Subject: Wheeled walker with powered legs

Hello,

We run home rehabilitation for people relearning to walk after a stroke or spinal injury. Two therapists now hold the patient up and move the legs by hand. We want a wheeled walker with powered exoskeleton legs, so that one carer can run a session. We expect to order 150 a year.

It must suit users up to 100 kg, 350 to 400 mm across the hips, 380 to 440 mm from hip joint to knee joint, and 400 to 500 mm from knee joint to underfoot. Pace should be adjustable up to 1.2 km/h, with two hours of walking per charge. The legs must keep moving while a user presses on one foot with 500 N. People lean on the armrests with up to 1,000 N and pull on a hand grip with 300 N. If a user's legs give way, the machine must hold them.

Safety matters most. If a leg is blocked or goes into spasm, the knee must not be driven with more than 50 N m. The machine will be tested to IEC 60601-1: a single fault must not defeat the emergency stop. A carer must be able to free a leg by hand without power, and raise or lower the legs by 120 mm without tools.

It stays in one room, on a level indoor floor, and is wiped down daily. At its widest setting, with the castors turned any way, it must fit within 1.4 m by 1.1 m. Mass should be under 60 kg, so that two people can lift it into a van.

We need a build cost below €8,000. Processes and suppliers are up to you.

Regards

## Design

**1. What the brief asks of the structure**
- Foot: 500 N on a footplate. The foot is 125 mm inboard of the leg's plane, so the ankle sees 500 × 0.125 = 62.5 N m sideways.
- Armrests: with 1,000 N on them, each front castor carries about 520 N. Its wheel can stand 238 mm ahead of the post above it, which bends that post by 520 × 0.238 = 124 N m.
- Sagging user: 1,000 N, half of it at the front. At 45° that is 700 N over two front strap ends.

**2. The frame carries the legs**
A self-supporting exoskeleton would hang its drives on a weak user. I hang both legs from a frame on four castors instead.

The frame is 32 × 3.3 mm 6061 tube, whose 25.4 mm bore telescopes on 25 mm sizes. Steel would weigh 2.3 kg/m instead of 0.8. Over some 6 m that adds about 9 kg and uses up the mass limit. Of the frame's tubes, only the four posts are steel. Their hole rows leave about 590 mm³ of section modulus, so 124 N m gives 210 MPa, which suits S355 better than 6061. With all 1,000 N on one armrest, its castor takes some 870 N and the post 350 MPa, about its yield: the wall must be thicker.

Rear legs straight behind the posts would give a 650 mm track. Splayed 45°, they give 910 mm and better sideways stability. The machine stays in one room, so I accept the width.

**3. One motor for each leg**
Motors at hip and knee would allow any gait, but need four sets of motor, reducer, brake and encoder. The cost aim decides for two. One crank of 32 mm radius drives two couplers: one rocks the thigh, the other a bell crank on the hip axis that works the knee through a push rod. The price is a fixed stride shape. The layout gives a hip swing of 28° forward to 12° back, a knee bend of 5 to 61° and a step of about 415 mm, all to be tested.

- Need: an estimated 33 N m at the crank for 500 N on a footplate with the shortest shank, and 2.4 kN in a coupler.
- Drive: the longest shank asks for some 48 N m, and a 0.5 N m motor would give only 0.5 × 100 × 0.7 = 35. One of 0.75 N m gives 52.5, which the driver limits to 50. The brake holds 0.6 × 100 = 60 N m.
- Speed: 3,000 / 100 = 30 strides a minute.
- Output bearing: 2.4 kN × 35 mm = 84 N m of tilt, hence a crossed roller bearing.
- Hip bearings: if coupler and foot load line up, the inner of two 6004 ball bearings would see (2.4 × 70 + 0.5 × 190) / 32 = 8.2 kN, and the outer 8.2 − 2.9 = 5.3, above their static rating of about 5. Tapered roller bearings 32004 X have the same bore and outside, and carry about 27. They sit back to back, packed with grease, and the spacer between them is turned to the length that sets their play.
- Crank pin: 2.4 kN × 14 mm on 12 mm diameter gives 200 MPa at the root. The pin is therefore one piece with the crank, in hardened C45 with an R1 fillet.

**4. A knee that gives way**
A current limit alone can't protect the knee: near the linkage's dead centre, a small crank torque makes a large rod force. The limit therefore sits in the push rod. A 400 N gas spring lies between stops that squeeze it in either direction. On the 87 mm knee lever it gives at 400 × 0.087 = 35 N m, rising to an estimated 43. After 3 mm either of two Hall switches stops both legs; with only one, a stuck switch would let the knee pass 50 N m.

**5. Hips that rise with the step**
The foot's path isn't level; I estimate a rise of 28 mm at each step, and 47 with the longest legs. A fixed hip unit would lift the frame. Mine rests on a rubber buffer on the lift nut and can rise 51 mm.

Four bushed blocks run on two 16 mm shafts. A foot load of 500 N at 215 mm, over blocks 156 mm apart, puts 0.69 kN on a pair. The Tr16 × 4 screw locks itself. Lifting 270 N takes 270 × 4 / 2π = 0.17 N m without friction, and about 0.7 at 25 % efficiency, or 16 N at the handwheel's rim.

**6. Fitting the user**
Thigh and push rod telescope by 72 mm and the shank by 132, in 12 mm steps. Frame settings go in steps of 17.5 mm. The shank is 30 × 20 × 2 mm tube; 62.5 N m gives about 67 MPa at a screw hole. The cuff arm is 8 × 44 mm 5052. A calf load of 550 N at 109 mm gives 150 MPa at its first screw hole.

Seat straps run from the back plate under the user to buckles on the front rail, so both ends hang on the frame. Each front end takes 350 N; its buckle is rated at 5 kN.

**7. Power and stopping**
A 25.2 V, 10 Ah pack holds 252 Wh. One stop contact opens the drive relay, the other removes the enable signal that gates bridge and brake in each driver. Either alone stops the legs.

Each leg has one cable, tied to the crossbar with slack for the lift, to a driver board on the hip plate. The overload switches' lead ends in the push rod's head, and nothing electric goes further down.

**8. Making 150 a year**
- Frame: tube sawn, bent, coped and welded; elbows sand-cast in A356, since bow, sleeve and castor meet in the front ones, and sleeve and splayed leg in the rear ones.
- Side and hip covers: vacuum-formed ABS with 3° draft, which needs only cheap tools. The control box shell is moulded, with 0.7° draft inside.
- Apron, box back, box bracket, cuff arm and cuff shell: laser-cut and bent 5052.
- Thigh lever, bell crank, couplers, eyes: milled 7075. Knuckle, ankle bracket, footplates: milled 6061.
- Drive housings: turned 6061. Link pins: turned, hardened and ground 42CrMo4.
- Battery door, slot strips, driver covers: printed PA12.
- Bought: motors, reducers, brakes, encoders, bearings, bushes, castors, lead screws, shafts, gas springs, buckles, battery and screen.

**9. Assembly and service**
1. Weld and coat the frames.
2. Build each drive on the bench; bolt it and the hip bearings to the hip plate.
3. Shut head, gas spring and key into the rod tube with cross pins. Hang couplers, rocker and rod on the thigh, and push its shaft into the bearings.
4. Add shank and foot, and close the hip cover.
5. Hang the unit on its guide shafts. Tighten the upper beam once they have lined it up, then fit screw and handwheel.
6. Add posts, base, castors and side cover.
7. Join the sides on the bow bar; push on the front frame.
8. Fit box, cables, pads and harness.

For service, once the side cover is off, each hip cover comes off with its pad by five screws.

**10. Check against the brief**
- Hip width: met, 340 to 410 mm between the pads.
- Hip to knee: met, 374 to 446 mm. Knee to underfoot: met, 385 to 517 mm.
- Pace: two 415 mm steps × 30 a minute = 1.5 km/h; to be tested.
- Two hours: not shown. 252 Wh / 100 W = 2.5 h when new, 2.0 h at 80 % capacity, and the 100 W is assumed: it must be measured, and the pack enlarged if need be.
- 500 N on a foot: missed during the swing. Even with the shortest shank the foot is then up to 260 mm behind the knee, so 500 N makes some 130 N m there; the spring link gives long before that, and the legs stop. The drive itself gives 50 N m, against 33 with the shortest shank and some 48 with the longest. That margin is too thin to count until the efficiency is measured; a stronger motor may be needed.
- Armrests, grip pull and tipping for a 100 kg user: to be tested, once the posts have their thicker wall. With nobody strapped in, the grip pull is missed: on paper, a pull on a front grip tips the walker by 300 × 1.22 = 366 N m with the frame at its highest, against about 500 × 0.35 = 175.
- Sagging user: the buckle loads are within rating, 350 N of 5 kN in front and some 260 N of 2 kN behind; straps, clamps and the whole harness are to be tested.
- Knee limit of 50 N m: 43 within the spring's travel. Beyond it one of the two switches must have stopped the drive; to be tested. Both end on one driver board; what its single fault does is to be worked out.
- Single fault: two stop channels; IEC 60601-1 to be tested.
- Freeing a leg: a hand lever lifts the brake; effort to be tested.
- 120 mm lift: met with the machine standing, 150 mm in 37.5 turns. Walking needs the top 28 mm for the float, or 47 with the longest legs, which leaves 122 or 103 mm: the first is too close to call, the second a miss. The lift needs at least 17 mm more travel.
- Floor space: met, about 1.21 × 0.92 m.
- Daily wiping: the pad covers are coated fabric or leather; the straps are plain webbing, and must be coated.
- One carer: to be tried. The only stop button is on the front box; the rear handles need one too.
- Mass: the budget is 44 kg, but the pieces add up to about 51. Under 60 either way; to be weighed.
- €8,000: not costed; due before release. Two drives instead of four, and cheap tooling, serve it.

Trade-offs:
- At 978 mm with castors trailing, the machine won't pass a 900 mm door.
- In mid-swing the knee already gives at about 23 N m. This is part of the 500 N miss, and stays open.
- The back plate doesn't follow the pelvis.
- With the longest legs only about 4 mm of float remains, by estimate. The rise must be worked out, and the float pins lengthened if it is more.

To do next. The model that follows has neither of the first two changes yet, and all three points, with what is open above, hold up its release:
1. Longer, less splayed rear legs against tipping, worked out within 1.4 × 1.1 m; side stability suffers.
2. The hip has no spring link, so a blocked one can get 50 × 118 / 32 = 184 N m or more. Its coupler needs one with two switches, its force and room to be worked out.
3. A question to the buyer: may the 500 N apply only to a foot on the floor? In the swing it breaks the knee limit.

design.py (build123d, millimetres) builds the pieces and their assembly, and ends with product, the parts list, where each made piece names the folder of its shop programs. Part 1 of 5:

FILE: design.py
"""Wheeled walker with two motor-driven linkage legs. x: to the user's left, y: backward, z: up."""
import math
from collections import defaultdict, namedtuple
from contextlib import contextmanager
from functools import cache

from build123d import *


# Tubes
TUBE_D, TUBE_WALL = 32, 3.3                 # frame tube; its 25.4 bore telescopes on the 25 mm sizes
TUBE_R, TUBE_BORE = TUBE_D / 2, TUBE_D - 2 * TUBE_WALL
CORE_D, CORE_WALL = 25, 6.5                 # splices, width bars and armrest posts; the wall takes the M6 threads
HOLE_PITCH = 17.5                           # step of every height, depth and width setting on the frame
WIDTH_STEPS = 2                             # each side draws out by so many holes
COPE_GAP, HORN = 0.2, 7                     # weld gap of a coped end; its horns stop short of the other tube's axis
CLEAR = {3: 3.4, 4: 4.5, 5: 5.5, 6: 6.6, 8: 9}
PITCH = {3: 0.5, 4: 0.7, 5: 0.8, 6: 1, 8: 1.25, 12: 1.75}
LEAD_IN = 0.5
EDGE_BREAK = 0.3                            # brushed onto the cut edges of long pieces
CLINCH = {4: (5.4, 7.9), 5: (6.4, 8.7)}     # self-clinching nuts: hole, body

# Castors
WHEEL_D, WHEEL_W, HUB_D, AXLE_D = 125, 32, 96, 8
CASTOR_H, TRAIL, STEM_D, STEM_L = 167, 45, 12, 15
FORK_GAP, FORK_T, CROWN_Z = 38, 3, -20.3
AXLE_Z = WHEEL_D / 2 - CASTOR_H

# Base
SIDE_X, POST_Y = 325, 165
BOW_Z, BOW_Y, BOW_R, BOW_START = 199, -452, 64, -336
BOW_GAP = (25, 110)                         # the bright bar shows between these x
BOW_HOLES, BOW_BAR_END = (27.5, 27.5 + 2 * HOLE_PITCH), 10
BOW_BAR_REACH = BOW_HOLES[1] + 2 * WIDTH_STEPS * HOLE_PITCH + BOW_BAR_END    # into the right half
ELBOW_D, ELBOW_WALL, ELBOW_R, ELBOW_TOP, ELBOW_NOSE = 50, 3.5, 75, 325, -380
CAP_T, NOSE_T, SOCKET_L, SOCKET_D = 3, 7, 8, TUBE_D + 0.3
FRONT_CASTOR_Y, BOSS_D = -358, 24
SLEEVE_TOP, FRONT_SLEEVE_L, REAR_SLEEVE_L = 514, 214, 162
SLEEVE_SCREWS = (504, 504 - 2 * HOLE_PITCH)
POST_WALL, POST_LOW, POST_L, POST_HOLES, POST_HOLE_D = 2.5, 261, 460, 19, 6.2
POST_FIRST = SLEEVE_SCREWS[0] - 13 * HOLE_PITCH
POST_HOLE_MOUTH = 7.4                       # a countersink takes the burr off each hole
POST_SCREWS = (672, 707)
SPLAY, SLOPE, REAR_REACH, REAR_R = 45, 29, 184, 80
KNUCKLE_Z, BARREL_D, BARREL = 405, 42, (-42, 41)
ARM_L, ARM_CORE, LEG_HOLES, LEG_SPLICE_L = 107.5, 56, (13.5, 43.5), 104
LOCK_Z = SLEEVE_SCREWS[0] - 4 * HOLE_PITCH - KNUCKLE_Z    # in line with a hole of the post
KEY_HOLE = 5.1                              # in one wall of the rear sleeve, so that its elbow goes on only splayed backward
RING_D, RING_T, COLLAR_H, KEEPER_H, INSERT_T = 41, 5, 4, 10, 3

# Side frame
COLUMN_LOW, COLUMN_TAPER, RAIL_Z, CROSS_Z = 603, (28, 9), 1022, 864
JOINT_Y, RAIL_END = -222, 183
RAIL_HOLES, RAIL_FIRST = 8, 4
FRONT_JOINT_SCREWS, REAR_JOINT_SCREW = (HOLE_PITCH, 3 * HOLE_PITCH), 11
SPIGOT_L, HANDLE_SPLICE_L = 56, 90
COVER_X, COVER_RIM, COVER_LIP, COVER_T = 362, 312, 342, 2.1
COVER_Z, COVER_R = (617, 1006), 11
COVER_DRAFT = 3
COVER_SCREWS = (660, 808, 956)
REAR_GRIP_Y, REAR_GRIP_LOW, REAR_GRIP_L, REAR_HANDLE_R = 293, 880, 78, 64

# Lift of the hip unit
BEAM_W, BEAM_T, BEAM_Z = 30, 16, (640, 986)
LUG_T, LUG_START, LUG_BOLT, LUG_HOLE = 10, 133, 141, 8    # the upper beam floats on its lugs until the shafts are in
GUIDE_D, GUIDE_BORE, GUIDE_Y, GUIDE_SEAT = 16, 10, (-85, 115), 12
KEEPER_Y = (GUIDE_Y[0] - 13, GUIDE_Y[1] + 13)    # screws whose washers lie under the shafts
LIFT_DOWN, LIFT_UP, LIFT_LEAD = 70, 80, 4
LIFT_WALK = -67                             # at this height the soles bear on the floor for 55 % of the stride
BLOCK_W, BLOCK_H, BLOCK_SCREW, BUSH_D, BUSH_L = 30, 24, 8, 18, 20
BLOCK_HOLLOW, BLOCK_DOWEL, DOWEL = (16, -21), 7.5, (4, 12)
BLOCK_Z = (BEAM_Z[0] + BEAM_T + LIFT_DOWN + BLOCK_H / 2, BEAM_Z[1] - LIFT_UP - BLOCK_H / 2)
SCREW_Y, SCREW_D, SCREW_CORE, JOURNAL_D, JOURNAL_BUSH = -15, 16, 11.5, 10, (12, 10)    # Tr16 x 4, DIN 103
NUT_Z, NUT_D, NUT_L, NUT_FLANGE, NUT_BLOCK, NUT_BOLT, NUT_SCREWS = 803, 22, 36, 6, (46, 30), 17, (15, 8)
NUT_BORE, BUFFER_T = NUT_D + 1, 3
FLOAT_PIN, PIN_RECESS = (6, 60), (14, 50, 3.5)    # shoulder screws, ISO 7379; room for their heads in the lower beam
FLOAT = FLOAT_PIN[1] - NUT_FLANGE - BUFFER_T    # the hip unit rests on a rubber buffer on its nut: the leg that stands lifts it by 28 to 47, as a pelvis rises
THRUST_BLOCK, THRUST_SEAT, THRUST_BOLT = (56, 20), 4, 21
THRUST_BUSH = (JOURNAL_D, 16, 10, 22, 3)    # bore, outside, length, flange, its thickness; its friction helps the screw to stay set
SUPPORT_RING = (16, 1.2)                    # DIN 988, hardened
HANDWHEEL_D, HANDWHEEL_Z, HANDWHEEL_H, HANDWHEEL_SCREW = 85, 523, 32, 26

# Front frame
FRONT_Y, CORNER_R, CORNER_LEG, CENTRE_HALF = -365, 64, 79, 135
CORNER = (SIDE_X - CORNER_R, FRONT_Y + CORNER_R)
CORNER_END = CORNER[0] - CORNER_LEG
CORNER_HOLES, PAD_BOLT, PAD_BOLT_TURN = (12, 12 + 2 * HOLE_PITCH), 66, 16
CENTRE_SCREWS, APRON_SCREW_X, WIDTH_BAR = (125 - 2 * HOLE_PITCH, 125), 107.5, (45, 238)
SPARE_HOLE, SIGHT_HOLE, SIGHT_D = CENTRE_SCREWS[0] - HOLE_PITCH, 84, 4    # the width bar shows in the sight hole while it is far enough in
ARMREST_Z, CLAMP_Z, CLAMP_L = (RAIL_Z + CROSS_Z) / 2, (RAIL_Z + CROSS_Z) / 2 + HOLE_PITCH, 52
HANDLE_WALL, HANDLE_REACH, HANDLE_RISE, HANDLE_R, HANDLE_LEAN, GRIP_L = 3, 137, 224, 50, 22, 104
APRON_T, APRON_Z, APRON_HALF, APRON_WING = 2, (840, 1034), 207, (271, -250)
PAD_BOARD_T, PAD_H, PAD_EDGE, SKIN_T = 9, 46, 12, 1
PAD_PEAK, PAD_DOME, PAD_SEAM = (280, -270), 2200, (13, 3)    # seam between side band and top panel: height, step
PAD_OUTLINE = ((146, -505, 22), (388, -410, 115), (388, -100, 60), (186, -100, 45), (146, -260, 900))
SLING_AT = (345, -363)

# Control box
BOX_AT, BOX_HALF, BOX_H, BOX_WALL, BOX_SLOPE = (0, -412, 893), 138, 150, 3, 12
BOX_BACK, BOX_NOSE, BOX_CHEEK, BOX_CORNER, TOP_WALL = 15, -98, -74, 14, 4
BOX_SCREW_Y, BOX_SCREW_Z, BOX_TAB = 5, (32, 128), 14
LID_H, LID_STEP = 9, 0.6                    # the seam under the lid is a step
BOX_DRAFT, PILOT_D = 0.7, 2.6
BOX_FILLET, BAY_WALL = BOX_WALL / 2, 2.2    # inside corners; wall of the battery bay
GASKET_T, GASKET_W, GASKET_GAP = 3, 8, 2    # closed-cell EPDM, squeezed between the shell's rim and the back
BACK_T, BRACKET_T, BRACKET_Z, BRACKET_H, BRACKET_HALF, BRACKET_WEB = 2, 3, 977.5, 45, 203, 150
BRACKET_SCREWS = [(s * 114, z) for s in (-1, 1) for z in (-12, 12)]
BRACKET_FEET = [(s * 190, z) for s in (-1, 1) for z in (-11, 11)]
BRACKET_HOLES = [(-372 + 8 * k, 14) for k in (-1, 0, 1)]
DOOR_HALF, DOOR_H, DOOR_T, DOOR_LIP, DOOR_SCREWS = 72, 92, 4, 2.5, ((-40, -78), (40, -78))
DOOR_BLEND, DOOR_SEAM = 7, 0.8              # the blend round the door is one with it
GATE_Z, GATE_POCKET = DOOR_H - 2.5, (10, 1.2)    # the stub of the shell's gate stands in a pocket of the door's back: diameter, room
# 14 cells 21700 stand in staggered rows of 5, 4 and 5, 107 x 58; the socket and the protection board lie in the room at their end
BATTERY, BATTERY_AT, DOCK_AT = (132, 62, 75), (0, -60, 10), (53, 55)
SCREEN, SCREEN_Y, STOP_AT, LAMP_Z = (106, 64, 6), -47, (-100, -46), 108
PLUG_AT = (100, -14)
CHARGE_AT, SWITCH_AT = (-108, -52), (-35, 60)
BOARD, BOARD_HOLES, BOARD_T = (100, 70), (92, 62), 1.6
BOARD_AT, BOARD_STAND, DRIVER_STAND, PLUG_H, PLUG_REACH = ((-54, 75), (54, 75)), 10, 14, 8, 20
# Plugs, from the middle of their board
POWER_PLUGS = {"pack": (33, -27), "left": (10, -27), "right": (-18, -27), "switch": (-42, -15), "charge": (-42, 0), "stop": (-42, 17), "link": (42, 12)}
CONTROL_PLUGS = {"link": (-42, 12), "screen": (-14, 27), "lamp": (16, 27)}
DRIVER_PLUGS = {"motor": (0, 28), "hall": (-20, 30), "brake": (18, 30), "bus": (0, -28), "encoder": (-33, -20), "overload": (-34, 26)}

# Back and harness
BACK_Y, BACK_PLATE_T, BACK_PAD_T, SADDLE_H, KNOB_AT = 112, 8, 25, 26, (320, 1076)
BRACKET_TOP, BRACKET_RECESS, RECESS_Y = 66, 3, -18
LIP, EAR = (9, 18), (-48, 18, 19)    # lip behind the plate: thickness, height; ear for the wider settings: end, thickness, bottom
SADDLE_Y = RAIL_FIRST + 6.5 * HOLE_PITCH
BACK_OUTLINE = ((120, 714, 30), (120, 1048, 10), (335, 1048, 3), (335, 1086, 6), (255, 1112, 60), (135, 1150, 60), (94, 1205, 60), (88, 1275, 15))
BACK_PAD_OUTLINE = ((124, 710, 32), (124, 1049, 12), (268, 1049, 16), (262, 1117, 30), (135, 1150, 60), (86, 1186, 30), (84, 1228, 14))
BACK_WINDOWS = (*[(width, height, (s * x, z)) for width, height, x, z in ((92, 98, 52, 781), (92, 98, 52, 891), (44, 56, 76, 1024), (100, 32, 180, 1088)) for s in (-1, 1)],
                (80, 96, (0, 1004)), (150, 150, (0, 1145)))
YOKE_T, YOKE_HALF, YOKE_NECK, YOKE_R, YOKE_SCREW = 8, (105, 80), 46, 12, (55, 1245)
YOKE_TAPER, YOKE_BARE = 14, 33
BELT_T, BELT_Z, BELT_H, BELT_W, BELT_HALF, BELT_FRONT, BELT_R, BELT_SCREW = 4, 965, 90, 50, 158, -150, (70, 32), 60
WEB_T, WEB_W, WING_REACH, WING_SLOPE, WING_STRAP_SCREW, WING_BUCKLE_DROP = 2, 38, 138, 17, 40, 58
BUCKLE_L = {"belt": 90, "wing": 46, "harness": 70, "cuff": 40}
FOLD_BACK, FOLD_SLOPE, FOLD_GAP = 42, 20, 0.2    # webbing goes round a buckle's bar, and lies back on itself
# The seat straps are drawn pulled up short; their tails let the seat down by 200, those of the chest straps let out 250
SEAT_DROP, SEAT_SLOPE, SEAT_R, SEAT_TAIL, CHEST_TAIL = 290, 45, 30, (170, 140, 120), (88, 80, 80)
SEAT_PAD, TONGUE = (220, 76, 13), (24, 3, 14, 8)    # tongue of the seat buckle: width, thickness, from its bend to the screw and to the buckle
STRAP_CLAMP, CLAMP_SCREW = (40, 20, 3), 11

# Hip unit: y and z from the hip axis, x in the frame
HIP_Y, HIP_Z, LEG_X, PLATE_X, PLATE_T = -42, 852, 235, 272, 6
HIP_OUTLINE = ((-131, -230, 95), (197, -230, 95), (197, 128, 135), (-3, 128, 60), (-131, -12, 50))
HIP_DEPTH, HIP_WALL, HIP_PAD_T, STRIP_WALL = 80, 2.4, 22, 3
HIP_DRAFT = 3
PAD_BULGE, PAD_SEAMS = ((-37, -52), 70, 5), (((-150, -180), (230, -4)), ((-80, -228), (230, -75)))    # middle, radius, height; ends
SLOT_X, SLOT_TOP, SLOT_REAR, STRIP_STEP = (217, 254), -33, 104, -140
FLAP_LOW, FLAP_T, FLAP_TAB = -62, 2, 14     # the slot's top is soft rubber, so that the push rod leaves 25 mm to a hard edge
HIP_PILLARS = ((-104, -8), (-22, 84), (100, 100), (178, -60), (150, -190))
STRIP_BOSSES = ((-121, -110), (-10, -220))
HIP_POCKETS = (((-114, -134), (-92, -192), (-40, -204), (22, -200), (22, -134)), ((-108, -22), (-108, -124), (-66, -124), (-48, -22)),
               ((52, -118), (52, -214), (120, -214), (120, -118)), ((-8, 92), (-8, 48), (86, 48), (86, 114), (14, 114)))
POCKET_DEPTH, POCKET_R, LEAD_CLIP_AT = 4, 9, (-40, -80)
CLIP_AT, DRIVER_AT, CABLE_HOLE, GROMMET_D = (12, -211), (86, -153), (60, -105), 12
HOOD, HOOD_H, HOOD_WALL = ((32, -224, 4), (140, -224, 14), (140, -92, 4), (32, -92, 4)), 30, 2    # cover of the driver
HOOD_SCREWS, HOOD_FLOOR, HOOD_LEADS = ((129, -103), (44, -197)), 3, {"hall": 79, "motor": 96, "brake": 113}

# Gait linkage: one crank pin rocks the thigh and, by a second coupler, the knee rocker
# Hip 28 forward to 12 back, knee 5 to 61, step 415. 500 N on a footplate ask 33 N m of the crank and 2.4 kN of a coupler
CRANK_AT, CRANK_R, CRANK_ANGLE = (105, -20), 32, {"left": 22, "right": 265}
HIP_LEVER, LEVER_ANGLE, HIP_COUPLER = 118, 18, 126
ROCKER_ARM, KNEE_COUPLER, ROCKER_ANGLE, ROD_L = 58, 115, 105, 429
LEVER_X, LEVER_T, COUPLER_T, ROCKER_X, ROCKER_HUB = 220, 10, 8, 244, 36
SHAFT_D, SHAFT_PILOT, SHAFT_FLANGE, SHAFT_BOLTS, SHAFT_HOLLOW = 20, 25, (46, 5), 36, (14, 40)
HIP_HOUSING, HIP_FLANGE, HIP_BOLTS, SHIM = (52, 262, 306), 74, 63, (28, 2)
PIN_D, PIN_PLAY, SEAT_GRIP, END_PLAY = 10, 0.03, 0.01, 0.2
LINK_PIN_D, PIN_GRIP, PIN_HEAD, PIN_THREAD, PIN_FILLET = 12, 0.02, (15, 2), 10.5, 1
EYE_BUSH, ANKLE_BUSH = (PIN_D, 12, 7, 18, 1), (PIN_D, 12, 12, 18, 1)    # bore, outside, length, flange, its thickness
LINK_BUSH, ROCKER_BUSH = (LINK_PIN_D, 14, 9, 20, 1), (SHAFT_PILOT, 28, 11.5, 35, 1.5)
BEARINGS = {"6801": (12, 21, 5), "32004": (20, 42, 15)}    # the hip's tapered ones are drawn as plain rings

# Drive, with z outward from the face of the output bearing
DRIVE_X, DRIVE_D, DRIVE_FLANGE, DRIVE_BOLTS, TIE_BOLTS = 259, 82, 104, 94, 76
ROLLER_D, ROLLER_BORE, ROLLER_W, ROLLER_PITCH, ROLLER_INNER, ROLLER_OUTER = 70, 20, 12, 41.5, 28, 57
SPLINE_Z, SPLINE_W, SPLINE_BOLTS, SPLINE_PITCH, CUP_BORE, CUP_BOSS, WAVE_TOP, WAVE_BORE = 33.3, 7.5, 62, 50.8, 16, 4.3, 45.5, 9
SPLIT_Z, STATOR_Z, STATOR_D, STACK, ROTOR_BORE, MOTOR_END = 37, 53, 60, 15, 33, 77
BRAKE_Z, BRAKE_D, BRAKE_L, BRAKE_BOLTS, BRAKE_BORE, DRIVE_END = 81, 56, 13, 48, 8, 99
CRANK_HUB, CRANK_T, ENCODER_D, READER_SCREWS, LEAD_Z = (36, 6), 9, 48, ((-9, -44), (9, -44)), 71
LEAD_NOTCH = (12, 51)    # the hip plate lets the leads by as the drive goes in: width, reach
# Hand release of the brake: while its lever is lifted, the leg can be moved by hand, with or without power
RELEASE_SWING, RELEASE_W, RELEASE_Z, RELEASE_TAB, RELEASE_SCREWS = 16, 22, (85, 88), 40.5, ((36.5, -7), (36.5, 7))
RELEASE_T, RELEASE_CRANK, RELEASE_END = 4, (72, 37), 152    # it steps in between guide shaft and column, and ends behind the hip unit
RATIO, FRICTION_T = 100, 0.15

# Legs
THIGH_L, SHANK_L, KNEE_LEVER, LEVER_RISE = 410, 335, 87, 15
LINK, LINK_WALL, BAR = (30, 20), 2, (25.6, 15.6)
LINK_PITCH, LINK_FIRST, LINK_HOLES, BAR_END = 12, 74, 8, 12
THIGH_TUBE_L, THIGH_TOP_HOLES, END_HOLES, KNEE_SHOWS, ANKLE_SHOWS = 265, (22, 43, 64), (10, 22), 100, 95
THIGH_DOWELS, THIGH_DOWEL = (10, 76), (6, 30)    # they carry the hip's torque from lever to tube, 1 kN each
DOWEL_POSITION = 0.02                       # lever, tube and plug each have both holes reamed in one set-up on the mill
# Spring link: the push rod's head slides in its tube, and a gas spring between the stops of both holds the set length. Either way the knee
# gives at 400 N x 87 = 35 N m, which rises to 43 over the travel; after 3 of it either of two Hall switches stops the drive
GAS_SPRING, GAS_TOP, ROD_GIVE = (15, 70, 6, 117), 74, (-20, 36)    # tube, its length, rod, fitted length: 119 free, it is squeezed into its window
SPRING_PIN_D, SPRING_PIN_L, SPRING_PIN_WALL, SPRING_PIN_CHAMFER, SPRING_PIN_SLOT = 5, 20, 1, 1, 0.6    # the cross pins
HOOK_L, ROD_KEY, ROD_PLAY = 10, (8, 22, 3), 0.4
SENSOR, SENSOR_AT, SENSOR_Z, SENSOR_LEAD, MAGNET = (4, 20, 3), 71, (-3.5, 3.5), 30, (4, 2)    # two switches side by side, each with its magnet
ROD_SCREWS = (110, 122)
SHOULDER, SHANK_SCREWS, PLUG_L = 93, (110, 122), 88
SHANK_TOP, SHANK_BOLTS, SHANK_BOLT_D = 48, (-7.5, 7.5), 6.1    # the tube stands in a socket of the knuckle
SOCKET_PLAY = 0.3                           # the drawn tube strays by 0.2; its two bolts locate it
ANKLE_FIRST, ANKLE_HOLES = 57, 17           # the shank draws out by 132: knee to insole 385 to 517
KNUCKLE_HOLLOW = (-86, -31, -24, 18)        # front, rear, top, width
EYE_R, EYE_T, EYE_COLLAR, COLLAR_T, FORK_W, FORK_SLOT, LUG_R, FORK_FLOOR = 16, 13.8, (35, 55), 26, 34, 16, 20, 22
ANKLE_COLLAR, ANKLE_FORK_W, ANKLE_SLOT = (26, 40), 44, COLLAR_T + 2 * ANKLE_BUSH[4] + END_PLAY
ANKLE_RANGE, ANKLE_FLOOR, TOE_UP = 15, 19, {"left": 9, "right": 4}
CUFF_DROP, CUFF_SCREWS, CUFF_FRONT, CUFF_X, CUFF_HALF, CUFF_REAR, CUFF_R = 70, ((-24, 7), (-42, -7)), 90, 105, 62, 66, (26, 42)
CUFF_ARM_T, CUFF_ARM_H, CUFF_SHELL_T, CUFF_BAND_T, CUFF_BAND_H, CALF_PAD_T, CALF_PAD_H, CALF_DROP = 8, 44, 3, 10, 72, 12, 140, 22
CUFF_PLATE, CUFF_LIP, CUFF_PLATE_SCREWS, CUFF_BUCKLE_X = (84, 60, 3.5), 4.5, [(x, y) for x in (-30, 30) for y in (-11, 11)], -6
FOOT_X, FOOT_HALF, FOOT_T, FOOT_DROP, SOLE_T, HEEL, HEEL_R = 110, 50, 10, 63, 5, -76, 20
FOOT_OUTLINE = ((FOOT_HALF, HEEL, HEEL_R), (FOOT_HALF, 70, 0), (53, 112, 60), (38, 160, 30))
FOOT_LUG, FOOT_SCREWS = (57, 94), [(x, z) for x in (66, 84) for z in (-20, 20)]    # the lug lies under the ankle bracket between these x
FOOT_POCKET, FOOT_POCKETS = (20, 7), ((-25, -66, 20), (0, -66, 20), (25, -66, -38), (-25, 92, 146), (0, 92, 146), (25, 92, 146))    # width, depth; x, from, to
HEEL_FRONT, HEEL_TOP, HEEL_SCREWS, INSTEP_SCREW = -36, -4, (-42, -52), 52
INSOLE_T, INSTEP_TOP, INSTEP_W, LADDER_W, RATCHET = 3, 22, 28, 20, (44, 12, 2)    # ratchet: length, height, floor
BAIL_D, BAIL_AHEAD, BAIL_X, BAIL_L, BAIL_R = 4, 122, 66, 126, 6
BAIL_SADDLE, SADDLE_SCREW, BAIL_PLAY = (10, 30, 8), 9.5, 1

UP = (Align.CENTER, Align.CENTER, Align.MIN)
DOWN = (Align.CENTER, Align.CENTER, Align.MAX)
X, Y, Z = Vector(1, 0, 0), Vector(0, 1, 0), Vector(0, 0, 1)


# ---------------------------------------------------------------- features

def polar(radius, angle):
    return Vector(radius * math.cos(math.radians(angle)), radius * math.sin(math.radians(angle)))


def heading(v):
    return math.degrees(math.atan2(v.Y, v.X))


def bolt_circle(d, count, first=0):
    return [polar(d / 2, first + k * 360 / count) for k in range(count)]


def corners(size):
    return [Vector(i * size[0] / 2, j * size[1] / 2) for i in (-1, 1) for j in (-1, 1)]


def both_halves(half):
    return [*half, *[(-x, *rest) for x, *rest in reversed(half)]]


def closed(turns):
    """A face from the (start, tangent, end) of its corner arcs, with straight lines between them."""
    edges = []
    for (a, way, b), (c, _, _) in zip(turns, turns[1:] + turns[:1]):
        if (b - a).length > 1e-6:
            edges.append(Edge.make_tangent_arc(a, way, b))
        if (c - b).length > 1e-6:
            edges.append(Edge.make_line(b, c))
    face = Face(Wire(edges))
    return face if face.normal_at().Z > 0 else -face


def outline(*points, inset=0):
    """A polygon of corners (x, y) or (x, y, radius). An inset needs them counter-clockwise."""
    spots, turns = [Vector(p[0], p[1]) for p in points], []
    for k, (point, spot) in enumerate(zip(points, spots)):
        come, go = (spot - spots[k - 1]).normalized(), (spots[(k + 1) % len(spots)] - spot).normalized()
        bend = math.atan2(come.cross(go).Z, come.dot(go))
        radius = point[2] - math.copysign(inset, bend) if point[2:] and point[2] else 0
        spot = spot + Z.cross(come + go) * (inset / (1 + come.dot(go)))
        reach = radius * abs(math.tan(bend / 2))
        turns.append((spot - come * reach, come, spot + go * reach))
    return closed(turns)


def wrapped(*circles):
    """The outline of a belt laid counter-clockwise round circles (x, y, radius); a negative radius is a hollow."""
    normals = []
    for (x0, y0, r0), (x1, y1, r1) in zip(circles, circles[1:] + circles[:1]):
        run = Vector(x1 - x0, y1 - y0)
        normals.append(polar(1, heading(run) - math.degrees(math.acos((r0 - r1) / run.length))))
    return closed([(Vector(x, y) + normals[k - 1] * r, Z.cross(normals[k - 1]), Vector(x, y) + normals[k] * r) for k, (x, y, r) in enumerate(circles)])


def profile(*points):
    """The half section of a turned piece, as (diameter, z)."""
    return Plane.XZ * outline(*[(d / 2, *rest) for d, *rest in points])


def ring(outer, bore, low, high, edge=0.3):
    return profile((bore + 2 * edge, low), (outer - 2 * edge, low), (outer, low + edge), (outer, high - edge),
                   (outer - 2 * edge, high), (bore + 2 * edge, high), (bore, high - edge), (bore, low + edge))


def slab(face, low, high, plane=Plane.XY, mode=Mode.ADD):
    """Extrudes a face on the plane between two heights."""
    extrude(plane.offset(low) * face, high - low, dir=plane.z_dir, mode=mode)


def drill(at, along, d, depth):
    with Locations(Plane(at, z_dir=along)):
        Cylinder(d / 2, depth, align=UP, mode=Mode.SUBTRACT)


def cross_drill(at, along, d, half=30):
    drill(Vector(at) - along * half, along, d, 2 * half)


def tap(at, along, m, depth):
    """A blind thread, with its tap drill two and a half pitches deeper."""
    drill(at, along, m, depth)
    drill(at, along, round(m - PITCH[m] + 0.01, 1), depth + 2.5 * PITCH[m])


def cone(at, along, d, depth):
    with Locations(Plane(at, z_dir=along)):
        Cone(d / 2, d / 2 - depth, depth, align=UP, mode=Mode.SUBTRACT)


def seat(at, along, d, depth):
    """A fitting bore with its lead-in."""
    drill(at, along, d, depth)
    cone(at, along, d + 2 * LEAD_IN, LEAD_IN)


def through_seat(spot, d, half):
    """A fitting bore through a plate about z = 0, with a lead-in on both faces."""
    for s in (-1, 1):
        seat(Vector(spot) + Z * (s * half), -Z * s, d, half)


def ridges(faces):
    """The edges where two of these faces meet at an angle."""
    normals = defaultdict(list)
    for face in faces:
        for edge in face.edges():
            normals[edge].append(face.normal_at(edge @ 0.5))
    return [edge for edge, pair in normals.items() if len(pair) == 2 and pair[0].get_angle(pair[1]) > 5]


def straight_tube(d, wall, low, high):
    with Locations((0, 0, low)):
        Cylinder(d / 2, high - low, align=UP)
        Cylinder(d / 2 - wall, high - low, align=UP, mode=Mode.SUBTRACT)


def bent_tube(d, wall, path, radius):
    """Tube, or wire if it has no wall, bent round the corners of a flat path."""
    with BuildPart() as tube:
        with BuildLine() as axis:
            FilletPolyline(*path, radius=radius)
        with BuildSketch(Plane(path[0], x_dir=Z, z_dir=Vector(path[1]) - Vector(path[0]))):
            Circle(d / 2)
            if wall:
                Circle(d / 2 - wall, mode=Mode.SUBTRACT)
        sweep(path=axis.wire())
    return tube.part


Strip = namedtuple("Strip", "t start heading moves")   # sheet seen on edge: straight lengths and (angle, inner radius) bends


def folded(t, radius, *points):
    """The strip whose middle line has these corners."""
    runs = [Vector(b) - Vector(a) for a, b in zip(points, points[1:])]
    angles = [(heading(b) - heading(a) + 180) % 360 - 180 for a, b in zip(runs, runs[1:])]
    backs = [0, *[(radius + t / 2) * math.tan(math.radians(abs(a) / 2)) for a in angles], 0]
    moves = [runs[0].length - backs[1]]
    for k, angle in enumerate(angles, 1):
        moves += [(angle, radius), runs[k].length - backs[k] - backs[k + 1]]
    return Strip(t, points[0], heading(runs[0]), moves)


def stations(strip):
    """Place and direction of the strip's middle line at each end of a straight or bend."""
    out = [(Vector(strip.start), strip.heading)]
    for move in strip.moves:
        at, way = out[-1]
        if isinstance(move, tuple):
            arm = math.copysign(move[1] + strip.t / 2, move[0])
            out.append((at + polar(arm, way + 90) - polar(arm, way + 90 + move[0]), way + move[0]))
        else:
            out.append((at + polar(move, way), way))
    return out


def fold(t, side, back=FOLD_BACK):
    """The moves of webbing round a bar, to the left if the side is 1, and so far back along itself."""
    slope = polar(1, FOLD_SLOPE)
    run = (3 * t * slope.X - t - FOLD_GAP) / slope.Y
    return [(side * (180 + FOLD_SLOPE), t), run, (-side * FOLD_SLOPE, t), back - 3 * t * slope.Y - run * slope.X]


def hank(side, runs):
    """The moves of a tail that is stowed to and fro."""
    return [move for k, run in enumerate(runs) for move in ((side * (-1) ** k * 180, WEB_T), run)]


def both_ways(t, spot, way, behind, ahead):
    """The strip that runs through a place; both lists of moves start there."""
    end, out = stations(Strip(t, spot, way + 180, behind))[-1]
    return Strip(t, end, out + 180, [*[(-move[0], move[1]) if isinstance(move, tuple) else move for move in reversed(behind)], *ahead])


def buckle_bar(name, t=WEB_T):
    """From a buckle's middle to its bars."""
    return BUCKLE_L[name] / 2 - 2 * t - 3


def edge_view(strip):
    steps, edges = stations(strip), []
    for side in (90, -90):
        line = [at + polar(strip.t / 2, way + side) for at, way in steps]
        edges += [Edge.make_tangent_arc(a, polar(1, way), b) if isinstance(move, tuple) else Edge.make_line(a, b)
                  for a, b, (_, way), move in zip(line, line[1:], steps, strip.moves)]
    edges += [Edge.make_line(at + polar(strip.t / 2, way + 90), at + polar(strip.t / 2, way - 90)) for at, way in (steps[0], steps[-1])]
    return Face(Wire(edges))


def band(strip, width):
    slab(edge_view(strip), -width / 2, width / 2)


def oblong(width, height, radius, at=(0, 0)):
    return outline(*[(at[0] + i * width / 2, at[1] + j * height / 2, radius) for i, j in ((-1, -1), (1, -1), (1, 1), (-1, 1))])


FRONT_VIEW = Plane((0, 0, 0), X, -Y)     # x across, z up, extruded forward
SIDE_VIEW = Plane.YZ                     # y across, z up, extruded to the left
PLAN_VIEW = Plane((0, 0, 0), X, -Y)      # for pieces whose y is up: x across, z ahead, extruded downward


# ---------------------------------------------------------------- base

ELBOW_PATH = ((0, ELBOW_TOP - BOW_Z), (0, 0), (ELBOW_NOSE + POST_Y, 0))
LEG_START = polar(ARM_L, -SLOPE)
LEG_CORNER = (REAR_REACH, -REAR_REACH * math.tan(math.radians(SLOPE)))
REAR_LEG_PATH = ((LEG_START.X, LEG_START.Y), LEG_CORNER, (REAR_REACH, CASTOR_H + INSERT_T - KNUCKLE_Z))


def bow_path(length):
    return (0, BOW_START), (0, BOW_Y), (-length, BOW_Y)


ELBOW_ENDS = [(Plane(ELBOW_PATH[0], z_dir=Y), CAP_T, 1), (Plane(ELBOW_PATH[-1], z_dir=-X), NOSE_T, 5.5)]    # face, length, taper
BOSS_AT = Vector(FRONT_CASTOR_Y + POST_Y, CASTOR_H - BOW_Z)


def bow_elbow_outside():
    with BuildPart() as elbow:
        add(bent_tube(ELBOW_D, 0, ELBOW_PATH, ELBOW_R))
        for face, length, taper in ELBOW_ENDS:
            revolve(face * profile((0, 0), (ELBOW_D, 0), (ELBOW_D, length - taper - 0.5), (ELBOW_D - 2 * taper, length - 0.5), (0, length + 1)), Axis(face.origin, face.z_dir))
        with Locations(Plane(BOSS_AT, z_dir=Y)):
            Cylinder(BOSS_D / 2, ELBOW_D / 2, align=UP)
    return elbow.part


def bow_elbow_hollow():
    top, corner, nose = map(Vector, ELBOW_PATH)
    with BuildPart() as hollow:
        add(bent_tube(ELBOW_D - 2 * ELBOW_WALL, 0, (top - Y * SOCKET_L, corner, nose + X * (SOCKET_L - 4)), ELBOW_R))
        drill(BOSS_AT, Y, BOSS_D, STEM_L + 0.5)    # the boss goes on inside, for the whole thread of the castor
    return hollow.part


def make_bow_elbow():
    """x backward from the post, y up from the bow."""
    with BuildPart() as elbow:
        add(bow_elbow_outside())
        add(bow_elbow_hollow(), mode=Mode.SUBTRACT)
        for face, _, _ in ELBOW_ENDS:
            cross_drill(face.origin, face.z_dir, SOCKET_D, 12)
        drill(BOSS_AT, Y, STEM_D, STEM_L + 1)
    return elbow.part


def bow_half(length):
    with BuildPart() as bow:
        add(bent_tube(TUBE_D, TUBE_WALL, bow_path(length), BOW_R))
        for s in BOW_HOLES:
            cross_drill((s - length, BOW_Y, 0), Z, CLEAR[6])
    return bow.part


def make_bow_half_left():
    return bow_half(SIDE_X - BOW_GAP[1])


def make_bow_half_right():
    return bow_half(SIDE_X + BOW_GAP[0])


def make_bow_bar():
    """Origin in the middle of the gap. The right half slides along its row of holes."""
    half = (BOW_GAP[1] - BOW_GAP[0]) / 2
    first, end = half + BOW_HOLES[1], -half - BOW_BAR_REACH
    with BuildPart() as bar:
        straight_tube(CORE_D, CORE_WALL, end, first + BOW_BAR_END)
        for k in range(int((first - end) // HOLE_PITCH) + 1):
            cross_drill((0, 0, first - k * HOLE_PITCH), X, 6)
    return bar.part


def sleeve(length):
    with BuildPart() as tube:
        straight_tube(TUBE_D, TUBE_WALL, SLEEVE_TOP - length, SLEEVE_TOP)
        for z in SLEEVE_SCREWS:
            cross_drill((0, 0, z), Y, CLEAR[6])
    return tube.part


def make_front_sleeve():
    return sleeve(FRONT_SLEEVE_L)


def make_rear_sleeve():
    with BuildPart() as tube:
        add(sleeve(REAR_SLEEVE_L))
        cross_drill((0, 0, KNUCKLE_Z + LOCK_Z), Y, CLEAR[6])
        drill((0, 0, KNUCKLE_Z + LOCK_Z), X, KEY_HOLE, TUBE_D)
    return tube.part


POST_ROW = [*[(POST_FIRST + k * HOLE_PITCH, Y) for k in range(POST_HOLES)], *[(z, X) for z in POST_SCREWS]]


def make_post():
    with BuildPart() as post:
        straight_tube(CORE_D, POST_WALL, POST_LOW, POST_LOW + POST_L)
        chamfer(post.edges().filter_by(GeomType.CIRCLE), EDGE_BREAK)
        for z, along in POST_ROW:
            cross_drill((0, 0, z), along, POST_HOLE_D)
            for way in (along, -along):
                cone(Z * z - way * (CORE_D / 2), way, POST_HOLE_MOUTH, 1)
    return post.part


def make_sleeve_collar():
    with BuildPart() as collar:
        revolve(ring(RING_D, TUBE_D + 0.2, 0, COLLAR_H), Axis.Z)
    return collar.part


def make_thrust_ring():
    with BuildPart() as washer:
        revolve(ring(RING_D, TUBE_D + 0.4, 0, RING_T), Axis.Z)
    return washer.part


def make_elbow_keeper():
    with BuildPart() as keeper:
        revolve(ring(BARREL_D, TUBE_D + 0.3, 0, KEEPER_H), Axis.Z)
        drill((0, 0, KEEPER_H / 2), X, 5, BARREL_D)
    return keeper.part


ARM = X * polar(1, -SLOPE).X + Z * polar(1, -SLOPE).Y
ARM_CORE_D = 21


def rear_elbow_outside():
    with BuildPart() as elbow:
        with Locations((0, 0, BARREL[0] - 20)):
            Cylinder(BARREL_D / 2, BARREL[1] - BARREL[0] + 20, align=UP, rotation=(0, 0, 180))
        with Locations(Plane((0, 0, 0), x_dir=Y, z_dir=ARM)):
            Cylinder(TUBE_R, ARM_L, align=UP)
        fillet([e for e in elbow.edges() if e.geom_type not in (GeomType.CIRCLE, GeomType.LINE)], 12)
        slab(oblong(50, 50, 0), BARREL[0] - 20, BARREL[0], mode=Mode.SUBTRACT)
    return elbow.part


@cache
def make_rear_elbow_left():
    with BuildPart() as elbow:
        add(rear_elbow_outside())
        cross_drill((0, 0, 0), Z, TUBE_D + 0.5, 50)
        drill((0, 0, 0), ARM, ARM_CORE_D, ARM_L)
        drill(ARM * ARM_L, -ARM, CORE_D + 0.5, ARM_CORE)
        cross_drill((0, 0, LOCK_Z), polar(1, 90 - SPLAY), CLEAR[6])    # for the bolt through the post
        cross_drill((0, 0, LOCK_Z), polar(1, -SPLAY), 5)    # the outer set screw keys it to the sleeve, the inner takes up the play
        for s in LEG_HOLES:
            spot = polar(ARM_L - s, -SLOPE)
            cross_drill((spot.X, 0, spot.Y), Y, CLEAR[6])
    return elbow.part


def make_rear_elbow_right():
    return mirror(make_rear_elbow_left(), Plane.XZ)


def make_rear_leg():
    with BuildPart() as leg:
        add(bent_tube(TUBE_D, TUBE_WALL, REAR_LEG_PATH, REAR_R))
        for s in LEG_HOLES:
            cross_drill(polar(ARM_L + s, -SLOPE), Z, CLEAR[6])
    return leg.part


def make_leg_splice():
    with BuildPart() as splice:
        straight_tube(CORE_D, CORE_WALL, -LEG_SPLICE_L / 2, LEG_SPLICE_L / 2)
        for s in (-1, 1):
            for hole in LEG_HOLES:
                cross_drill((0, 0, s * hole), X, 6)
    return splice.part


def make_castor_insert():
    top = STEM_L + 5
    with BuildPart() as insert:
        revolve(profile((STEM_D + 1, 0), (TUBE_D - 1, 0), (TUBE_D, LEAD_IN), (TUBE_D, INSERT_T), (TUBE_BORE - 0.3, INSERT_T), (TUBE_BORE - 0.3, top - LEAD_IN),
                        (TUBE_BORE - 1.3, top), (STEM_D, top), (STEM_D, LEAD_IN)), Axis.Z)
    return insert.part


# ---------------------------------------------------------------- side frame

REAR_HANDLE_PATH = ((RAIL_END, 0), (REAR_GRIP_Y, 0), (REAR_GRIP_Y, REAR_GRIP_LOW + 3 - RAIL_Z))
COVER_HALF = POST_Y + TUBE_R    # inner face of the cover's end walls, where they lie on the columns


def make_column():
    with BuildPart() as column:
        revolve(profile((TUBE_BORE, COLUMN_LOW), (COLUMN_TAPER[0], COLUMN_LOW), (TUBE_D, COLUMN_LOW + COLUMN_TAPER[1]), (TUBE_D, RAIL_Z - HORN), (TUBE_BORE, RAIL_Z - HORN)), Axis.Z)
        cross_drill((0, 0, RAIL_Z), Y, TUBE_D + COPE_GAP)
        for z in COVER_SCREWS:
            drill((0, 0, z), -Y, 4, TUBE_D)
        for z in POST_SCREWS:
            cross_drill((0, 0, z), X, CLEAR[6])
    return column.part


def make_top_rail():
    with BuildPart() as rail:
        straight_tube(TUBE_D, TUBE_WALL, JOINT_Y, RAIL_END)
        for y in (*[JOINT_Y + s for s in FRONT_JOINT_SCREWS], RAIL_END - REAR_JOINT_SCREW):
            cross_drill((0, 0, y), X, CLEAR[6])
        for k in range(RAIL_HOLES):
            cross_drill((0, 0, RAIL_FIRST + k * HOLE_PITCH), X, CLEAR[5])
    return rail.part


def make_crossbar_stub():
    """Origin on the column's axis, z forward."""
    end = -JOINT_Y - POST_Y
    with BuildPart() as stub:
        revolve(profile((CORE_D - 8, HORN), (TUBE_D, HORN), (TUBE_D, end), (CORE_D, end), (CORE_D, end + SPIGOT_L - 1), (CORE_D - 2, end + SPIGOT_L), (CORE_D - 8, end + SPIGOT_L)), Axis.Z)
        cross_drill((0, 0, 0), Y, TUBE_D + COPE_GAP)
        for s in CORNER_HOLES:
            drill((0, 0, end + s), -Y, 6, CORE_D)
    return stub.part


def make_rail_splice():
    with BuildPart() as splice:
        straight_tube(CORE_D, CORE_WALL, -SPIGOT_L, FRONT_JOINT_SCREWS[1] + 12)
        for s in FRONT_JOINT_SCREWS:
            drill((0, 0, s), X, 6, CORE_D)
        for s in CORNER_HOLES:
            cross_drill((0, 0, -s), Y, 6)
    return splice.part


def make_handle_splice():
    with BuildPart() as splice:
        straight_tube(CORE_D, CORE_WALL, -HANDLE_SPLICE_L / 2, HANDLE_SPLICE_L / 2)
        for s in (-1, 1):
            drill((0, 0, s * REAR_JOINT_SCREW), X, 6, CORE_D)
    return splice.part


def make_rear_handle():
    with BuildPart() as handle:
        add(bent_tube(TUBE_D, TUBE_WALL, REAR_HANDLE_PATH, REAR_HANDLE_R))
        cross_drill((RAIL_END + REAR_JOINT_SCREW, 0, 0), Z, CLEAR[6])
    return handle.part


def cover_form(skin, low=COVER_RIM):
    """The tray's inside, or with a skin its outside: x along the frame, y up, z outward."""
    lean, top = math.tan(math.radians(COVER_DRAFT)), COVER_X - COVER_T + skin
    grow = skin + (SIDE_X + 5 - low) * lean
    with BuildPart() as form:
        with BuildSketch(Plane.XY.offset(low)):
            with Locations((0, sum(COVER_Z) / 2)):
                RectangleRounded(2 * (COVER_HALF + grow), COVER_Z[1] - COVER_Z[0] - 2 * COVER_T + 2 * grow, COVER_R - COVER_T + grow + 1)
        extrude(amount=top - low, taper=COVER_DRAFT)
        fillet(form.edges().group_by(Axis.Z)[-1], COVER_R - COVER_T + skin - 1)
    return form.part


@cache
def make_side_cover_left():
    with BuildPart() as cover:
        add(cover_form(COVER_T))
        add(cover_form(0), mode=Mode.SUBTRACT)
        for z in COVER_Z:    # top and bottom are trimmed back to clear the columns
            slab(oblong(3 * COVER_HALF, 2 * COVER_R + 4, 0, (0, z)), COVER_RIM, COVER_LIP, mode=Mode.SUBTRACT)
        for z in COVER_SCREWS:
            cross_drill((0, z, SIDE_X), X, CLEAR[4], 2 * COVER_HALF)
        notch = oblong(TUBE_D + 3, 2 * TUBE_D + 3, TUBE_R + 1.5, (CROSS_Z, SIDE_X - TUBE_R))
        slab(notch, -2 * COVER_HALF, 0, SIDE_VIEW, Mode.SUBTRACT)
    return cover.part


def make_side_cover_right():
    return mirror(make_side_cover_left(), Plane.XY)


# ---------------------------------------------------------------- lift

BLOCK_FOOT = PLATE_X + PLATE_T - SIDE_X
BEAM_RECESS = oblong(*PIN_RECESS[:2], 6, (0, SCREW_Y))
NUT_FACE = oblong(28, 2 * NUT_BOLT + 12, 10)


def beam(half):
    with BuildPart() as bar:
        slab(oblong(BEAM_W, 2 * half, 0), 0, BEAM_T)
        slab(oblong(BEAM_W - 12, 70, 7, (0, 56)), 0, BEAM_T, mode=Mode.SUBTRACT)
    return bar.part


def make_lower_beam():
    with BuildPart() as bar:
        add(beam(POST_Y - HORN - 2))
        for s in (-1, 1):
            cross_drill((0, s * POST_Y, 0), Z, TUBE_D + COPE_GAP)
            cross_drill((0, SCREW_Y + s * THRUST_BOLT, 0), Z, 6)
        for y, keeper in zip(GUIDE_Y, KEEPER_Y):
            seat((0, y, 0), Z, GUIDE_D + 0.02, BEAM_T)
            cross_drill((0, y, BEAM_T / 2), X, 5)
            cross_drill((0, keeper, 0), Z, 6)
        cross_drill((0, SCREW_Y, 0), Z, SCREW_D + 1)
        slab(BEAM_RECESS, BEAM_T - PIN_RECESS[2], BEAM_T, mode=Mode.SUBTRACT)
    return bar.part


def make_upper_beam():
    with BuildPart() as bar:
        add(beam(POST_Y - TUBE_R - 1.5))
        slab(oblong(BEAM_W - 12, 42, 7, (0, (GUIDE_Y[0] + SCREW_Y) / 2)), 0, BEAM_T, mode=Mode.SUBTRACT)
        for y in GUIDE_Y:
            seat((0, y, 0), Z, GUIDE_D + 0.02, GUIDE_SEAT)
        seat((0, SCREW_Y, 0), Z, JOURNAL_BUSH[0], BEAM_T)
        for s in (-1, 1):
            cross_drill((0, s * LUG_BOLT, 0), Z, 6)
    return bar.part


def make_beam_lug():
    end = POST_Y - HORN - 2
    with BuildPart() as lug:
        slab(outline((-BEAM_W / 2, LUG_START, 8), (BEAM_W / 2, LUG_START, 8), (BEAM_W / 2, end), (-BEAM_W / 2, end)), -LUG_T, 0)
        cross_drill((0, POST_Y, 0), Z, TUBE_D + COPE_GAP)
        cross_drill((0, LUG_BOLT, 0), Z, LUG_HOLE)
    return lug.part

def block(width, height):
    """Origin on the shaft that it holds; its foot lies on the hip plate, where two dowels place it."""
    with BuildPart() as body:
        slab(outline((BLOCK_FOOT, -width / 2), (BEAM_W / 2, -width / 2, 8), (BEAM_W / 2, width / 2, 8), (BLOCK_FOOT, width / 2)), -height / 2, height / 2)
        cross_drill((BLOCK_HOLLOW[1], 0, 0), Z, BLOCK_HOLLOW[0])
        for s in (-1, 1):
            drill((BLOCK_FOOT, 0, s * BLOCK_DOWEL), X, DOWEL[0] - PIN_GRIP, 20)
    return body.part


def make_slide_block():
    with BuildPart() as slide:
        add(block(BLOCK_W, BLOCK_H))
        seat((0, 0, BLOCK_H / 2), -Z, BUSH_D, BLOCK_H)
        for s in (-1, 1):
            tap((BLOCK_FOOT, s * BLOCK_SCREW, 0), X, 5, 12)
    return slide.part


def make_nut_block():
    with BuildPart() as holder:
        add(block(*NUT_BLOCK))
        seat((0, 0, -NUT_BLOCK[1] / 2), Z, NUT_BORE, NUT_BLOCK[1])
        for s in (-1, 1):
            tap((0, s * NUT_BOLT, -NUT_BLOCK[1] / 2), Z, 5, 11)
            for z in (-NUT_SCREWS[1], NUT_SCREWS[1]):
                tap((BLOCK_FOOT, s * NUT_SCREWS[0], z), X, 5, 12)
    return holder.part


def make_nut_buffer():
    with BuildPart() as buffer:
        slab(NUT_FACE, 0, BUFFER_T)
        cross_drill((0, 0), Z, NUT_D)
        for s in (-1, 1):
            cross_drill((0, s * NUT_BOLT), Z, CLEAR[6])
    return buffer.part


def make_thrust_block():
    length, height = THRUST_BLOCK
    with BuildPart() as holder:
        slab(oblong(BEAM_W, length, 6), -height, 0)
        drill((0, 0, 0), -Z, THRUST_BUSH[3] + 2, THRUST_SEAT)
        seat((0, 0, -THRUST_SEAT), -Z, THRUST_BUSH[1], height)
        for s in (-1, 1):
            cross_drill((0, s * THRUST_BOLT, 0), Z, CLEAR[6])
            drill((0, s * THRUST_BOLT, -height), Z, 11, 7)
    return holder.part


def make_handwheel():
    with BuildPart() as wheel:
        revolve(profile((JOURNAL_D + 0.05, 12), (24, 12), (66, 0), (HANDWHEEL_D - 3, 0), (HANDWHEEL_D, 1.5), (HANDWHEEL_D, 9.5), (HANDWHEEL_D - 3, 11), (64, 11),
                        (23, 21), (23, HANDWHEEL_H - 1), (21, HANDWHEEL_H), (JOURNAL_D + 1, HANDWHEEL_H), (JOURNAL_D + 0.05, HANDWHEEL_H - LEAD_IN)), Axis.Z)
        for spot in bolt_circle(47, 6, 30):
            cross_drill(spot, Z, 16)
        drill((0, 0, HANDWHEEL_SCREW), X, 5, 15)
    return wheel.part


# ---------------------------------------------------------------- front frame

CORNER_PATH = ((CORNER_R, CORNER_LEG), (CORNER_R, -CORNER_R), (-CORNER_LEG, -CORNER_R))
PAD_BOLTS = [Vector(CORNER_R, CORNER_LEG - PAD_BOLT), polar(CORNER_R, -PAD_BOLT_TURN), polar(CORNER_R, PAD_BOLT_TURN - 90), Vector(PAD_BOLT - CORNER_LEG, -CORNER_R)]
CORNER_SCREWS = [spot for s in CORNER_HOLES for spot in (Vector(CORNER_R, CORNER_LEG - s), Vector(s - CORNER_LEG, -CORNER_R))]
ARMREST_AT = Vector(CORNER) + polar(CORNER_R - 0.3, -45)
HANDLE_PATH = ((HORN + 3, 0), (HANDLE_REACH, 0), (HANDLE_REACH, HANDLE_RISE))
APRON_Y = FRONT_Y + TUBE_R
APRON = folded(APRON_T, 6, *both_halves([(-APRON_WING[0], APRON_WING[1]), (-APRON_HALF, APRON_Y + APRON_T / 2)]))


def make_corner_bend():
    """Upside down in the rail, where the pad's bolts pass through it; in the crossbar the same holes let the key through."""
    with BuildPart() as corner:
        add(bent_tube(TUBE_D, TUBE_WALL, CORNER_PATH, CORNER_R))
        for spot in CORNER_SCREWS:
            drill(spot, -Z, CLEAR[6], TUBE_D)
        for spot in PAD_BOLTS:
            cross_drill(spot, Z, CLEAR[5])
    return corner.part


def make_armrest_post():
    half = (RAIL_Z - CROSS_Z) / 2
    with BuildPart() as post:
        straight_tube(CORE_D, CORE_WALL, HORN + 3 - half, half - HORN - 3)
        for s in (-1, 1):
            cross_drill((0, 0, s * half), polar(1, 45), TUBE_D + 3 * COPE_GAP)
        for k in range(-2, 3):
            cross_drill((0, 0, k * HOLE_PITCH), X, 6)
    return post.part


def make_handle_clamp():
    with BuildPart() as clamp:
        straight_tube(TUBE_D, TUBE_WALL, -CLAMP_L / 2, CLAMP_L / 2)
        for s in (-1, 1):
            cross_drill((0, 0, s * HOLE_PITCH), X, CLEAR[6])
    return clamp.part


def front_handle(lean):
    with BuildPart() as handle:
        add(bent_tube(CORE_D, HANDLE_WALL, HANDLE_PATH, HANDLE_R))
        cross_drill((0, 0, 0), Y.rotate(Axis.X, lean), TUBE_D + COPE_GAP)
    return handle.part


def make_front_handle_left():
    return front_handle(-HANDLE_LEAN)


def make_front_handle_right():
    return front_handle(HANDLE_LEAN)


def make_centre_tube():
    with BuildPart() as tube:
        straight_tube(TUBE_D, TUBE_WALL, -CENTRE_HALF, CENTRE_HALF)
        drill((0, 0, 0), -Y, CLEAR[6], TUBE_D)
        for s in (-1, 1):
            drill((0, 0, s * APRON_SCREW_X), X, CLEAR[6], TUBE_D)
            drill((0, 0, s * SIGHT_HOLE), -X, SIGHT_D, TUBE_D)
            for x in (*CENTRE_SCREWS, SPARE_HOLE):
                drill((0, 0, s * x), -Y, CLEAR[6], TUBE_D)
    return tube.part


def make_width_bar():
    """It goes with its corner, and draws out of the centre tube."""
    with BuildPart() as bar:
        straight_tube(CORE_D, CORE_WALL, *WIDTH_BAR)
        for k in range(WIDTH_STEPS + 1):
            drill((0, 0, APRON_SCREW_X - k * HOLE_PITCH), X, 6, CORE_D)
        for x in {*[x - k * HOLE_PITCH for x in CENTRE_SCREWS for k in range(WIDTH_STEPS + 1)], *[CORNER_END + hole for hole in CORNER_HOLES]}:
            cross_drill((0, 0, x), Y, 6)
    return bar.part


def make_apron():
    with BuildPart() as apron:
        slab(edge_view(APRON), *APRON_Z)
        fillet([e for e in apron.edges() if abs(e.length - APRON_T) < 1e-6 and abs(e.center().X) > APRON_WING[0] - 2], 8)
        chamfer(ridges(apron.faces()), EDGE_BREAK)
        for s in (-1, 1):
            for z in (CROSS_Z, RAIL_Z):
                cross_drill((s * APRON_SCREW_X, APRON_Y, z), Y, CLEAR[6], 5)
        for x, z in BRACKET_FEET:
            cross_drill((x, APRON_Y, BRACKET_Z + z), Y, CLINCH[5][0], 5)
    return apron.part


PAD_NUTS = [*[Vector(CORNER) + spot for spot in PAD_BOLTS], Vector(SLING_AT)]


def make_forearm_board():
    with BuildPart() as board:
        slab(outline(*PAD_OUTLINE, inset=SKIN_T), -PAD_BOARD_T / 2, PAD_BOARD_T / 2)
        for spot in PAD_NUTS:
            cross_drill(spot, Z, 6.5)
        for spot in CORNER_SCREWS:    # room for screw heads
            cross_drill(Vector(CORNER) + spot, Z, 12)
    return board.part


def cushion(inset, low):
    with BuildPart() as pad:
        slab(outline(*PAD_OUTLINE, inset=inset), low, PAD_SEAM[0] - inset)
        fillet(pad.edges().group_by(Axis.Z)[-1], 1.8 - inset)
        slab(outline(*PAD_OUTLINE, inset=inset + PAD_SEAM[1]), low, PAD_H)
        with Locations((*PAD_PEAK, PAD_H - PAD_DOME)):
            Sphere(PAD_DOME - inset, rotation=(0, 90, 0), mode=Mode.INTERSECT)
        fillet(pad.faces().filter_by(GeomType.SPHERE).sort_by(SortBy.AREA)[-1].outer_wire().edges(), PAD_EDGE - inset)
        fillet(next(f for f in pad.faces().filter_by(Plane.XY) if f.inner_wires()).inner_wires()[0].edges(), 1 + inset)
    return pad.part


def make_forearm_foam_left():
    return cushion(SKIN_T, PAD_BOARD_T)


def make_forearm_foam_right():
    return mirror(make_forearm_foam_left(), Plane.YZ)


@cache
def make_forearm_cover_left():
    return upholstery(cushion)


def make_forearm_cover_right():
    return mirror(make_forearm_cover_left(), Plane.YZ)


# ---------------------------------------------------------------- control box

BOX_TOP = Plane((0, 0, BOX_H), X, Z.rotate(Axis.X, BOX_SLOPE))
BOX_REAR = BOX_BACK + GASKET_GAP + BACK_T
RIM_TOP = round(BOX_H + BOX_BACK * math.tan(math.radians(BOX_SLOPE)))
BOX_TRAY = folded(BACK_T, GASKET_GAP, *both_halves([(-BOX_HALF - BACK_T / 2, -3), (-BOX_HALF - BACK_T / 2, BOX_REAR - BACK_T / 2)]))
BRACKET_Y = BOX_AT[1] + BOX_REAR + BRACKET_T / 2
BOX_BRACKET = folded(BRACKET_T, 3, *both_halves([(-BRACKET_HALF, APRON_Y - BRACKET_T / 2), (-BRACKET_WEB, APRON_Y - BRACKET_T / 2), (-BRACKET_WEB, BRACKET_Y)]))


def box_plan(inset, back=BOX_BACK):
    half = BOX_HALF - inset
    with BuildSketch() as plan:
        with BuildLine():
            ThreePointArc((-half, BOX_CHEEK + inset * 0.7), (0, BOX_NOSE + inset), (half, BOX_CHEEK + inset * 0.7))
            Polyline((half, BOX_CHEEK + inset * 0.7), (half, back), (-half, back), (-half, BOX_CHEEK + inset * 0.7))
        make_face()
        fillet(plan.vertices().group_by(Axis.Y)[0], BOX_CORNER - inset)
    return plan.face()


def box_outside():
    with BuildPart() as block:
        slab(box_plan(0), 0, BOX_H + 20)
        split(bisect_by=BOX_TOP, keep=Keep.BOTTOM)
        fillet([e for e in block.edges() if e.center().Y < BOX_BACK - 1 and e.bounding_box().size.Z < 30], 2.5)
        chamfer([e for e in block.edges().filter_by(Axis.Z) if e.center().Y > BOX_BACK - 1], 0.5)
        with BuildPart(mode=Mode.SUBTRACT):
            slab(box_plan(-2, BOX_BACK + 1), BOX_H / 2, BOX_H + 20)
            slab(box_plan(LID_STEP, BOX_BACK + 2), 0, 2 * BOX_H, mode=Mode.SUBTRACT)
            split(bisect_by=BOX_TOP.offset(-LID_H), keep=Keep.TOP)
    return block.part


def drafted(face, y, length, taper=BOX_DRAFT):
    """A prism from a face in the front view, along y; it narrows as it goes."""
    with BuildPart() as prism:
        extrude(FRONT_VIEW.offset(-y) * face, abs(length), dir=Y * math.copysign(1, length), taper=taper)
    return prism.part


BAY_END = BATTERY_AT[1] + BATTERY[1] / 2


def bay_section(grow):
    wide, top = BATTERY[0] + 2.6 + 2 * grow, BATTERY_AT[2] + BATTERY[2] + 1.3 + grow
    low = -5 if grow else BOX_WALL - 0.3
    return oblong(wide, top - low, 3 + grow, (0, (top + low) / 2))


def box_room():
    """The shell's inside, open to the back."""
    wall = BOX_WALL - 0.5
    with BuildPart() as room:
        add(drafted(oblong(2 * (BOX_HALF - wall), 2 * BOX_H, 3, (0, wall + BOX_H)), BOX_BACK, BOX_NOSE - BOX_BACK))
        slab(Pos(0, 0.4) * box_plan(BOX_WALL - 0.6, BOX_BACK - 0.4), 0, 2 * BOX_H, mode=Mode.INTERSECT)
        split(bisect_by=BOX_TOP.offset(-TOP_WALL), keep=Keep.BOTTOM)
        with BuildPart(mode=Mode.SUBTRACT) as bay:
            add(drafted(bay_section(BAY_WALL), BOX_NOSE, BAY_END + 2.5 - BOX_NOSE))
            fillet(bay.edges().group_by(Axis.Y)[-1], BOX_FILLET + BAY_WALL)
        fillet(ridges(room.faces().sort_by(Axis.Y)[:-1]), BOX_FILLET)
    return room.part


def rail_hollows():
    """They core the battery rails out from below, on both sides of the door's screws."""
    with BuildPart() as hollows:
        for x, y in DOOR_SCREWS:
            for front, back in ((BOX_NOSE + 5, y - 3.3), (y + 3.3, BAY_END)):
                extrude(oblong(3, back - front, 1, (x, (front + back) / 2)), BATTERY_AT[2] - 2.6, taper=1)
    return hollows.solids()
